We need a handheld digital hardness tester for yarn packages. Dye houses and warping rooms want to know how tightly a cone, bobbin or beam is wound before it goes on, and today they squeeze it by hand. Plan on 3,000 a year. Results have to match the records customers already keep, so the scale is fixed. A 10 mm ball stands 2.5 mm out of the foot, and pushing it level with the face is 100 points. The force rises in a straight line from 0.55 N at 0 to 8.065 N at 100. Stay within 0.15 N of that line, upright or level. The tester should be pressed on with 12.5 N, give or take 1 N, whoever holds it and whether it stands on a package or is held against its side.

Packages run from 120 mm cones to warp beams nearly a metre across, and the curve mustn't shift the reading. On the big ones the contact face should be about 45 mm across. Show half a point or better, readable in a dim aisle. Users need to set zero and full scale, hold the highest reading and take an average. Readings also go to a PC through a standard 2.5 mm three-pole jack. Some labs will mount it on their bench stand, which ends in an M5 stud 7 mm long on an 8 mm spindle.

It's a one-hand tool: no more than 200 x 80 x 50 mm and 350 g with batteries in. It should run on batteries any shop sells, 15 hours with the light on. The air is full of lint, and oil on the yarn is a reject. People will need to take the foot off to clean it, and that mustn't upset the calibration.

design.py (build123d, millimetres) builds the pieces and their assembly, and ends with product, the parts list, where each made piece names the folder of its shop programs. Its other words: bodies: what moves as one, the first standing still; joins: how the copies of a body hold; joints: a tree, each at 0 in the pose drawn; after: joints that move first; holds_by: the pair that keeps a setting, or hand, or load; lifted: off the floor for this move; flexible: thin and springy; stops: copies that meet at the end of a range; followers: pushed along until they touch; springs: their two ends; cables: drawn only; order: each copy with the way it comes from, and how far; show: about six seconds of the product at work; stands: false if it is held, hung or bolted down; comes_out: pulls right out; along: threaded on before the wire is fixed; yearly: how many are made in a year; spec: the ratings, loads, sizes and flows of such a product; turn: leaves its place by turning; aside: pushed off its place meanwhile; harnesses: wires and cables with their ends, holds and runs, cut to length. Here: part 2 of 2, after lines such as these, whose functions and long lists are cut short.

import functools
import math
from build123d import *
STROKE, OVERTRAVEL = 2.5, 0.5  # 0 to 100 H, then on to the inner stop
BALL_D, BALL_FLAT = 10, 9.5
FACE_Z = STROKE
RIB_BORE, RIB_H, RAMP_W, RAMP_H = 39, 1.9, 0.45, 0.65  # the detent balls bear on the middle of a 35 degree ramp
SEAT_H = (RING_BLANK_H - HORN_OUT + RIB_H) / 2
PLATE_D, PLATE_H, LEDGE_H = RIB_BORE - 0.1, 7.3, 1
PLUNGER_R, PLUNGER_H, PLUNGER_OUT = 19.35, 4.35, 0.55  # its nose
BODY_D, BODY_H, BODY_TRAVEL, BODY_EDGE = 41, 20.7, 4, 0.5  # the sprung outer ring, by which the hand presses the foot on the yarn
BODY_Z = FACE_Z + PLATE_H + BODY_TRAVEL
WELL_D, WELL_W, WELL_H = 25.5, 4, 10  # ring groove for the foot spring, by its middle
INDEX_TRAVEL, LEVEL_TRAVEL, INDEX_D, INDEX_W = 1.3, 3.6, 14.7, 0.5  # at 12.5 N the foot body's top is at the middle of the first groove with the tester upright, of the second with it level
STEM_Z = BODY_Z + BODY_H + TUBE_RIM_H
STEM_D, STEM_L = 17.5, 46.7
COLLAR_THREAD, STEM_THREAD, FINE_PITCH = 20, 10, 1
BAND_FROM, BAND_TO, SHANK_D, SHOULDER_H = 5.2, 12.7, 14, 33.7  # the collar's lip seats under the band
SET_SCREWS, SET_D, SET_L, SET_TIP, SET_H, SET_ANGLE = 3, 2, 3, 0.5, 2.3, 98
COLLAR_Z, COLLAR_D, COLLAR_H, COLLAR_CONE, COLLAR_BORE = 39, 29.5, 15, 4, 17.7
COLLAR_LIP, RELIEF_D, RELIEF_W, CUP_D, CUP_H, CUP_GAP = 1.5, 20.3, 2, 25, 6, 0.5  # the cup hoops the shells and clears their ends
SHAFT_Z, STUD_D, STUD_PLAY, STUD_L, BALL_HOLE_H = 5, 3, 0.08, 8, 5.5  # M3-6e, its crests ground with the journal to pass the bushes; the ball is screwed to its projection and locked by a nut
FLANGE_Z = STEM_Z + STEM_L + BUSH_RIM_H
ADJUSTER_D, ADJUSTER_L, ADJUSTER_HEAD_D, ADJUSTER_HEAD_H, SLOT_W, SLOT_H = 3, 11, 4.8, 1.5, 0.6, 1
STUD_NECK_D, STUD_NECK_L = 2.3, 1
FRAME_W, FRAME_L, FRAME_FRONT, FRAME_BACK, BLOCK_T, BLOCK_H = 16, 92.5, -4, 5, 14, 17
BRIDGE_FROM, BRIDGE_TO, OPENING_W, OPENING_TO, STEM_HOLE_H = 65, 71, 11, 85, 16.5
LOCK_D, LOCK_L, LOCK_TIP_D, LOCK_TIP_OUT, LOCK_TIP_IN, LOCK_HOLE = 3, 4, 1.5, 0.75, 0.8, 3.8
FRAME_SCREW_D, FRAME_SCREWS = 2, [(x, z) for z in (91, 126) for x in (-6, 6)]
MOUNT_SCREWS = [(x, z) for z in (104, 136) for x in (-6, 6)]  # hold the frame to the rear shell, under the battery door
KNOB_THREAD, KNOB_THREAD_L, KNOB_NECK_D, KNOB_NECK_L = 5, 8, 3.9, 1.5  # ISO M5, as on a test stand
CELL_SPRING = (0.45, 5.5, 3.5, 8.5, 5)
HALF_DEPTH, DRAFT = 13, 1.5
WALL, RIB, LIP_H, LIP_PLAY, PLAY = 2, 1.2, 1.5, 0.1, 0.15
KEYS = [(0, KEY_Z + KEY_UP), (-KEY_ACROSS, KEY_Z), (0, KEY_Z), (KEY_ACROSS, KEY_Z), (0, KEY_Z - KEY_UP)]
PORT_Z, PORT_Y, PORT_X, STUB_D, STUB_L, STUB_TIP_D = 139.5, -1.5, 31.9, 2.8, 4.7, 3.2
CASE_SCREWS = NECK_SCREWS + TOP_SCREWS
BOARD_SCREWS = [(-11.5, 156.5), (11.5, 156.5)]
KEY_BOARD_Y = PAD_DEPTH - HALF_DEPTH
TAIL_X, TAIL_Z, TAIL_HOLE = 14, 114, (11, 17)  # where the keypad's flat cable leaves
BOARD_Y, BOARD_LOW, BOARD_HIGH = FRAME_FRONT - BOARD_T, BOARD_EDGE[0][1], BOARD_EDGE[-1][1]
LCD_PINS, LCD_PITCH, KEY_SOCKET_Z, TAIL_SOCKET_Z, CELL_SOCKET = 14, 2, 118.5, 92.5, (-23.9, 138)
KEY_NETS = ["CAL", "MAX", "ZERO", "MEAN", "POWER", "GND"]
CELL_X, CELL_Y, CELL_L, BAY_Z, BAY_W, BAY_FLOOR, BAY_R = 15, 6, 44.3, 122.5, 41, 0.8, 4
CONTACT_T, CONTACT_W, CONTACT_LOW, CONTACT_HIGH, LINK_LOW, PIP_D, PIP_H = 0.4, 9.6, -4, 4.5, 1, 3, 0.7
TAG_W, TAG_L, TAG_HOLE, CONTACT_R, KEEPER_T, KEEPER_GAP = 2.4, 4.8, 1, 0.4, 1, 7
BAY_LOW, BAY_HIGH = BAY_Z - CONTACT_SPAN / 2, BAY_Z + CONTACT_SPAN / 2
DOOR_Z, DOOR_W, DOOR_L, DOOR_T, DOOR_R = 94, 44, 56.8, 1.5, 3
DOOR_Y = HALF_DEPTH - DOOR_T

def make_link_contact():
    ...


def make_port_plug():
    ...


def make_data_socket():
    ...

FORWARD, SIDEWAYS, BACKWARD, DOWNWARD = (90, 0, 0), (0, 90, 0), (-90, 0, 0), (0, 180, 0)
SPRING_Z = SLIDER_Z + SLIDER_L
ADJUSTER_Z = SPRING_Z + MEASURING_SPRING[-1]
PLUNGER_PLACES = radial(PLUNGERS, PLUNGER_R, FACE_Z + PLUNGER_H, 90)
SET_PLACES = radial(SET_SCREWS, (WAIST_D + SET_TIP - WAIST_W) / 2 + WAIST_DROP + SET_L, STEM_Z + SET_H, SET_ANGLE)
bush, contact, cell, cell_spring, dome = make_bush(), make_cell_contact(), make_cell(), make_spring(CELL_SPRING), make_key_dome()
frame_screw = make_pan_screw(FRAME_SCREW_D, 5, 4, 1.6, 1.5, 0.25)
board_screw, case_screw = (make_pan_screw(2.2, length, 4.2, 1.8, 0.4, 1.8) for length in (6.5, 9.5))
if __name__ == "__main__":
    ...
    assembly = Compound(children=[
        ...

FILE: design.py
        *[Location((x, FRAME_BACK + RIB, z), BACKWARD) * frame_screw for x, z in MOUNT_SCREWS],  # Mount screw
        *[Location((x, FRAME_FRONT, z), BACKWARD) * board_screw for x, z in BOARD_SCREWS],  # Board screw
        Location((PORT_X, PORT_Y, PORT_Z), SIDEWAYS) * make_data_socket(),  # Data socket-1
        Location((PORT_X, PORT_Y, PORT_Z), SIDEWAYS) * make_port_plug(),  # Port plug-1
        *[Location((x, CELL_Y, BAY_LOW - CONTACT_T)) * contact for x in (-CELL_X, CELL_X)],  # Cell contact
        Location((0, CELL_Y, BAY_HIGH + CONTACT_T), DOWNWARD) * make_link_contact(),  # Link contact-1
        Location((-CELL_X, CELL_Y, BAY_HIGH), DOWNWARD) * cell_spring,  # Cell spring-1
        Location((CELL_X, CELL_Y, BAY_LOW)) * cell_spring,  # Cell spring-2
        Location((-CELL_X, CELL_Y, BAY_HIGH - CELL_SPRING[-1]), DOWNWARD) * cell,  # Cell-1
        Location((CELL_X, CELL_Y, BAY_LOW + CELL_SPRING[-1])) * cell,  # Cell-2
    ])


def made(name, material, finish, *threads, **words):
    return {name: {"folder": name.lower().replace(" ", "_"), "material": material, "finish": finish, **({"threads": threads} if threads else {}), **words}}


def thread(male, d, pitch, low, high):
    return {"male": male, "d": d, "pitch": pitch, "from": [0, 0, low], "to": [0, 0, high]}


def copies(name, count):
    return [f"{name}-{k + 1}" for k in range(count)]


def put(names, way, travel):
    return {"put": [names] if isinstance(names, str) else names, "from": way, "travel": travel}


UP, DOWN, FRONT, BACK, RIGHT, LEFT = [0, 0, 1], [0, 0, -1], [0, -1, 0], [0, 1, 0], [1, 0, 0], [-1, 0, 0]
ALUMINIUM, STAINLESS, ANODISED, BLACK = "aluminium 6061-T6", "stainless steel 303", "aluminium", "#262626 plastic"
PLUNGER = "smooth ball plunger 3 x 7, acetal ball, stroke 0.65, 4.5 to 7.5 N"
LOCK = "set screw with nylon tip M3 x 4, socket 1.5"
DETENTS = [(k + 1, list(place.position), list(place.z_axis.direction)) for k, place in enumerate(PLUNGER_PLACES)]
LEAD_Z = 88.5  # the battery leads cross behind the frame, glued to the rear shell
RING_OFF = 32  # far enough down to be turned over
TAG_Y, TAIL_Y = CELL_Y + CONTACT_LOW - TAG_L + TAG_W / 2, (KEY_BOARD_Y + BOARD_Y) / 2

product = {
    "name": "Digital yarn package hardness tester",
    "yearly": 3000,
    "stands": False,
    "pieces": {
        **made("Frame", ALUMINIUM, "aluminium", thread(False, STEM_THREAD, FINE_PITCH, 0, STEM_HOLE_H - 2 * FINE_PITCH),
               thread(False, ADJUSTER_D, 0.5, BRIDGE_FROM, BRIDGE_TO), thread(False, KNOB_THREAD, 0.8, OPENING_TO, FRAME_L)),
        **made("Stem", STAINLESS, "stainless steel", thread(True, STEM_THREAD, FINE_PITCH, SHOULDER_H + RELIEF_W, STEM_L),
               thread(True, COLLAR_THREAD, FINE_PITCH, BAND_FROM, BAND_TO)),
        **made("Bush", "phosphor bronze", "bronze"),
        **made("Shaft", STAINLESS, "stainless steel", thread(True, STUD_D, 0.5, 0, STUD_L)),
        **made("Shaft flange", ALUMINIUM, "aluminium"),
        **made("Slider", "acetal (POM)", "white plastic", set=True),
        **made("Scale", "FR4", "green plastic"),
        **made("Measuring spring", "stainless steel 304", "stainless steel"),
        **made("Adjuster", "brass C360", "brass", thread(True, ADJUSTER_D, 0.5, ADJUSTER_HEAD_H + STUD_NECK_L, ADJUSTER_HEAD_H + ADJUSTER_L)),
        **made("Knob", "brass C360", "nickel", thread(True, KNOB_THREAD, 0.8, -KNOB_THREAD_L, -KNOB_NECK_L)),
        **made("Collar", ALUMINIUM, ANODISED, thread(False, COLLAR_THREAD, FINE_PITCH, COLLAR_LIP + RELIEF_W, COLLAR_H - CUP_H)),
        **made("Foot tube", STAINLESS, "stainless steel"),
        **made("Foot plate", ALUMINIUM, ANODISED),
        **made("Foot spring", "spring steel", "zinc steel"),
        **made("Foot body", ALUMINIUM, ANODISED),
        **made("End ring", ALUMINIUM, ANODISED),
        **made("Front shell", "ABS", BLACK),
        **made("Rear shell", "ABS", BLACK),
        **made("Battery door", "ABS", BLACK),
        **made("Key board", "FR4", "green plastic"),
        **made("Key spacer", "PET", "white plastic"),
        **made("Key film", "PET", "white plastic", flexible=True),
        **made("Key overlay", "PET", "#6b6e7c plastic"),
        **made("Window", "acrylic", "clear"),
        **made("Light guide", "acrylic", "clear"),
        **made("Reflector", "PET", "white plastic"),
        **made("Diffuser", "PET", "clear", folder="reflector"),  # matt film, cut on the reflector's die
        **made("Main board", "FR4", "green plastic"),
        **made("Port plug", "rubber", "black rubber"),
        **made("Cell contact", "steel DC01", "nickel"),
        **made("Link contact", "steel DC01", "nickel"),
        **made("Cell spring", "spring steel", "nickel"),
        "Indenter ball": {"bought": "hardened steel ball 10 mm, tapped M3", "material": "hardened steel", "finish": "chrome", "grams": 3.9,
                          "threads": [thread(False, STUD_D, 0.5, BALL_FLAT - BALL_HOLE_H, BALL_FLAT)]},
        "Lock nut": {"bought": "ISO4035 M3"},
        "Liner": {"bought": "wrapped composite bush 15 x 17 x 20", "material": "mild steel strip with sintered bronze and PTFE lining", "finish": "tin-plated steel", "grams": 7.5},
        "Set screw": {"bought": "cone-point set screw ISO 4027 M2 x 3", "material": "steel, 45H", "finish": "blackened steel", "grams": 0.05,
                      "threads": [thread(True, SET_D, 0.4, -SET_L, 0)]},
        "Lock screw": {"bought": LOCK, "material": "steel, 45H", "finish": "blackened steel", "grams": 0.11, "threads": [thread(True, LOCK_D, 0.5, LOCK_TIP_OUT, LOCK_L)]},
        "Lock tip": {"bought": LOCK, "material": "pa66", "finish": "white nylon", "grams": 0.003},
        "Frame screw": {"bought": "ISO7045 M2x5"},
        "Mount screw": {"bought": "ISO7045 M2x5"},
        "Board screw": {"bought": "TAPPING 2.2x6.5"},
        "Case screw": {"bought": "TAPPING 2.2x9.5"},
        "Cell": {"bought": "CELL AAA"},
        "Plunger body": {"bought": PLUNGER, "material": "stainless steel", "finish": "stainless steel", "grams": 0.25},
        "Plunger ball": {"bought": PLUNGER, "material": "acetal (POM)", "finish": "white plastic", "grams": 0.006},
        "Key dome": {"bought": "snap dome switch 7 mm, 1.8 N", "material": "stainless steel", "finish": "stainless steel", "grams": 0.02, "flexible": True},
        "LCD": {"bought": "segment LCD glass 5 digits, 14 contacts at 2, 50 x 20", "material": "glass", "finish": "#4a7dff plastic", "grams": 6.5},
        "Connector strip": {"bought": "elastomeric LCD connector strip 50 x 3.7 x 2.2, sponge-sided", "material": "silicone", "finish": "pink rubber", "grams": 0.3},
        "Data socket": {"bought": "jack socket for boards 2.5 mm, stereo, surface mount", "material": "pa6", "finish": "black plastic", "grams": 0.3},
    },
    "bodies": {
        "housing": ["Frame-1"],
        "indenter": ["Shaft-1", "Indenter ball-1", "Lock nut-1", "Shaft flange-1", "Slider-1", "Scale-1"],
        "grip": ["Foot body-1", "Liner-1"],
        "ring": ["End ring-1"],
        **{f"ball {k}": [f"Plunger ball-{k}"] for k, _, _ in DETENTS},
    },
    "joins": [
        ["Bush-1", "Stem-1", "press"], ["Bush-2", "Stem-1", "press"], ["Shaft-1", "Shaft flange-1", "press"], ["Shaft-1", "Slider-1", "press"],
        ["Slider-1", "Scale-1", "stake"], ["Foot tube-1", "Foot plate-1", "press"], ["Liner-1", "Foot body-1", "press"],
        ["Stem-1", "Frame-1", "glue"],  # screwed home with thread locker
        *[[f"Plunger body-{k}", "Foot plate-1", "glue"] for k, _, _ in DETENTS],
        ["Window-1", "Front shell-1", "glue"], ["Key board-1", "Front shell-1", "glue"], ["Key spacer-1", "Key board-1", "glue"],
        ["Key film-1", "Key spacer-1", "glue"], ["Key overlay-1", "Key film-1", "glue"],
        *[[name, "Key film-1", "glue"] for name in copies("Key dome", len(KEYS))],  # the self-adhesive film carries the domes
        ["Reflector-1", "Main board-1", "glue"], ["Light guide-1", "Reflector-1", "glue"], ["Diffuser-1", "Light guide-1", "glue"],
        ["Data socket-1", "Main board-1", "solder"], ["Port plug-1", "Data socket-1", "press"],  # the plug pulls out by hand
        *[[name, "Rear shell-1", "press"] for name in ("Cell contact-1", "Cell contact-2", "Link contact-1")],
        ["Cell spring-1", "Link contact-1", "solder"], ["Cell spring-2", "Cell contact-2", "solder"],
        ["Battery door-1", "Rear shell-1", "snap"],  # unlatches and swings off its tongues
    ],
    "joints": [  # foot body and end ring are also free to spin on the axis
        {"name": "indent", "type": "slide", "on": "housing", "moves": "indenter", "at": [0, 0, FLANGE_Z], "axis": UP, "range": [0, STROKE + OVERTRAVEL], "holds_by": "load"},
        {"name": "press", "type": "slide", "on": "housing", "moves": "grip", "at": [0, 0, STEM_Z], "axis": DOWN, "range": [0, BODY_TRAVEL]},
        {"name": "ring", "type": "turn-slide", "on": "housing", "moves": "ring", "at": [0, 0, FACE_Z + SEAT_H - RIB_H / 2], "axis": DOWN, "about": BACK,
         "range": {"slide": [0, RING_OFF], "turn": [0, 180]}, "after": {"ring.slide": RING_OFF}, "comes_out": True, "lifted": True, "holds_by": ["Plunger ball-1", "End ring-1"]},  # pulled off and turned over in the hand; all three balls hold it
        *[{"name": f"detent {k}", "type": "slide", "on": "housing", "moves": f"ball {k}", "at": at, "axis": way, "range": [-PLUNGER_OUT, 0.1]} for k, at, way in DETENTS],
    ],
    "followers": [{"joint": f"detent {k}", "between": [f"Plunger ball-{k}", "End ring-1"], "toward": 1} for k, _, _ in DETENTS],
    "stops": [
        {"joint": "indent", "at": 0, "between": ["Shaft flange-1", "Bush-2"]},
        {"joint": "indent", "at": STROKE + OVERTRAVEL, "between": ["Slider-1", "Frame-1"]},
        {"joint": "press", "at": 0, "between": ["Foot body-1", "Foot tube-1"]},
        {"joint": "press", "at": BODY_TRAVEL, "between": ["Foot body-1", "Foot plate-1"]},
    ],
    "springs": [
        {"copy": "Measuring spring-1", "from": ["indenter", [0, 0, SPRING_Z]], "to": ["housing", [0, 0, ADJUSTER_Z]]},
        {"copy": "Foot spring-1", "from": ["housing", [0, 0, FACE_Z + PLATE_H]], "to": ["grip", [0, 0, BODY_Z + WELL_H]]},
    ],
    "harnesses": [
        {"name": "Keypad", "after": "Key overlay-1",
         "ends": {"keys": {"board": "Key board-1", "ref": "J1"}, "main": {"board": "Main board-1", "ref": "J2", "after": "Board screw-2"}},
         "runs": [["keys", 40, [TAIL_X, TAIL_Y, BAY_LOW], [TAIL_X, BOARD_Y, BOARD_LOW - 2.5], "main"]],
         "cables": [{"kind": "FFC 6-way 0.5 pitch", "from": "keys", "to": "main",
                     "cores": [[net, str(pin), str(pin), "white", 0.001] for pin, net in enumerate(KEY_NETS, 1)]}]},
        {"name": "Battery", "after": "@link",  # the leads are soldered on before the contacts go in; sleeves and plug housing follow after threading
         "ends": {"main": {"board": "Main board-1", "ref": "J1", "fitted_in_place": True},
                  **{end: {"on": f"Cell contact-{k}", "by": "solder", "at": [x, TAG_Y, BAY_LOW - CONTACT_T], "out": DOWN}
                     for end, k, x in (("plus", 1, -CELL_X), ("minus", 2, CELL_X))}},
         "holds": {name: {"by": "glue", "on": "Rear shell-1", "at": [x, HALF_DEPTH - WALL - 1, LEAD_Z], "along": LEFT} for name, x in (("right", 8), ("left", -13))},
         "runs": [{"via": ["plus", 27, "left"], "cover": "shrink"}, {"via": ["minus", 20, "right"], "cover": "shrink"},
                  ["right", 22, "left", 68, [CELL_SOCKET[0], CELL_Y, BAY_LOW], [CELL_SOCKET[0], TAG_Y, BAY_Z], "main"]],
         "wires": [["+BAT", "plus.1", "main.1", "AWG28 red", 0.05], ["GND", "minus.1", "main.2", "AWG28 black", 0.05]]},
    ],
    "order": [  # threaded pieces are turned in; ball and adjuster are set and locked at calibration
        {"group": "probe", "steps": [
            {"put": ["Stem-1"]}, put("Bush-1", DOWN, 15), put("Bush-2", UP, 10),
            {"group": "rod", "steps": [{"put": ["Shaft-1"]}, put("Shaft flange-1", DOWN, 90)]},
            put("@rod", UP, 85), put("Lock nut-1", DOWN, 10), put("Indenter ball-1", DOWN, 10)]},
        {"group": "movement", "steps": [
            {"put": ["Frame-1"]}, {"put": ["Adjuster-1"], "path": [[0, 0, -12], [0, -15, 0]]}, put(["Lock screw-1", "Lock tip-1"], BACK, 10),
            {"put": ["Measuring spring-1"], "path": [[0, 0, -3], [0, -15, 0]]},
            {"group": "carriage", "steps": [{"put": ["Slider-1"]}, put("Scale-1", FRONT, 5)]},
            put("@carriage", FRONT, 15), put("@probe", DOWN, 55),  # the channel's end backs the slider while the shaft is pushed home in it
            {"group": "board", "steps": [{"put": ["Main board-1"]}, put("Data socket-1", BACK, 10),
                                         put("Reflector-1", FRONT, 10), put("Light guide-1", FRONT, 10), put("Diffuser-1", FRONT, 10)]},
            put("@board", FRONT, 20), put(copies("Frame screw", len(FRAME_SCREWS)), FRONT, 10)]},
        {"group": "back", "steps": [
            {"put": ["Rear shell-1"]}, put("Cell contact-1", BACK, 20),
            {"group": "minus", "steps": [{"put": ["Cell contact-2"]}, put("Cell spring-2", UP, 5)]}, put("@minus", BACK, 20),
            {"group": "link", "steps": [{"put": ["Link contact-1"]}, put("Cell spring-1", DOWN, 5)]}, put("@link", BACK, 20)]},
        {"group": "foot", "steps": [
            {"put": ["Foot tube-1"]},
            {"group": "sleeve", "steps": [{"put": ["Foot body-1"]}, put("Liner-1", DOWN, 25)]}, put("@sleeve", DOWN, 40), put("Foot spring-1", DOWN, 40),
            {"group": "plate", "steps": [
                {"put": ["Foot plate-1"]}, *[put([f"Plunger body-{k}", f"Plunger ball-{k}"], way, 10) for k, _, way in DETENTS]]},
            put("@plate", DOWN, 15)]},
        {"put": ["Front shell-1"]}, put("Key board-1", FRONT, 10), put("Key spacer-1", FRONT, 10),
        {"group": "domes", "steps": [{"put": ["Key film-1"]}, put(copies("Key dome", len(KEYS)), BACK, 10)]},
        put("@domes", FRONT, 10), put("Key overlay-1", FRONT, 10), put("Window-1", BACK, 20), put("LCD-1", BACK, 20), put("Connector strip-1", BACK, 20),
        put("@movement", BACK, 30), put(copies("Board screw", len(BOARD_SCREWS)), BACK, 20),
        put("@back", BACK, 25), put(copies("Case screw", len(CASE_SCREWS)), BACK, 25), put(copies("Mount screw", len(MOUNT_SCREWS)), BACK, 20),
        put("Collar-1", DOWN, 55), put("Knob-1", UP, 15), put("@foot", DOWN, 50),
        *[put(f"Set screw-{k + 1}", list(place.z_axis.direction), 15) for k, place in enumerate(SET_PLACES)],
        {**put("End ring-1", DOWN, 15), "aside": {f"Plunger ball-{k}": Vector(way) * -0.5 for k, _, way in DETENTS}}, put(copies("Cell", 2), BACK, 20),
        {"put": ["Battery door-1"], "turn": {"at": [0, DOOR_Y, DOOR_Z], "axis": LEFT, "angle": 10}, "path": [[0, 0.5, 2.5], [0, 15, 0]]},
        put("Port plug-1", RIGHT, 10),
    ],
    "show": [
        {"light": True, "seconds": 0.7}, {"move": {"indent": STROKE, "press": INDEX_TRAVEL}, "seconds": 1.2}, {"move": {"indent": 0, "press": 0}, "seconds": 0.8},
        {"move": {"ring.slide": RING_OFF}, "seconds": 0.8}, {"move": {"ring.turn": 180}, "seconds": 0.9}, {"move": {"ring.slide": 0}, "seconds": 0.8},
        {"move": {"indent": STROKE, "press": INDEX_TRAVEL}, "seconds": 0.9}, {"move": {"indent": 0, "press": 0}, "seconds": 0.5},
    ],
    "spec": {
        "size": [69.2, 45, 177], "grams": 299, "volts": 3, "watts": 0.12,  # with stub and cells, backlight on
        "mates": [["Frame-1", "M5"]],
        "work": [{"drive": "indent", "by": "hand", "out": "indent", "travel": STROKE + OVERTRAVEL}],  # the hand presses the foot, and the yarn lifts the ball
        "loads": [{"on": "Foot plate-1", "newtons": 12.5, "way": UP}, {"joint": "indent", "newtons": 8.065}],
    },
}
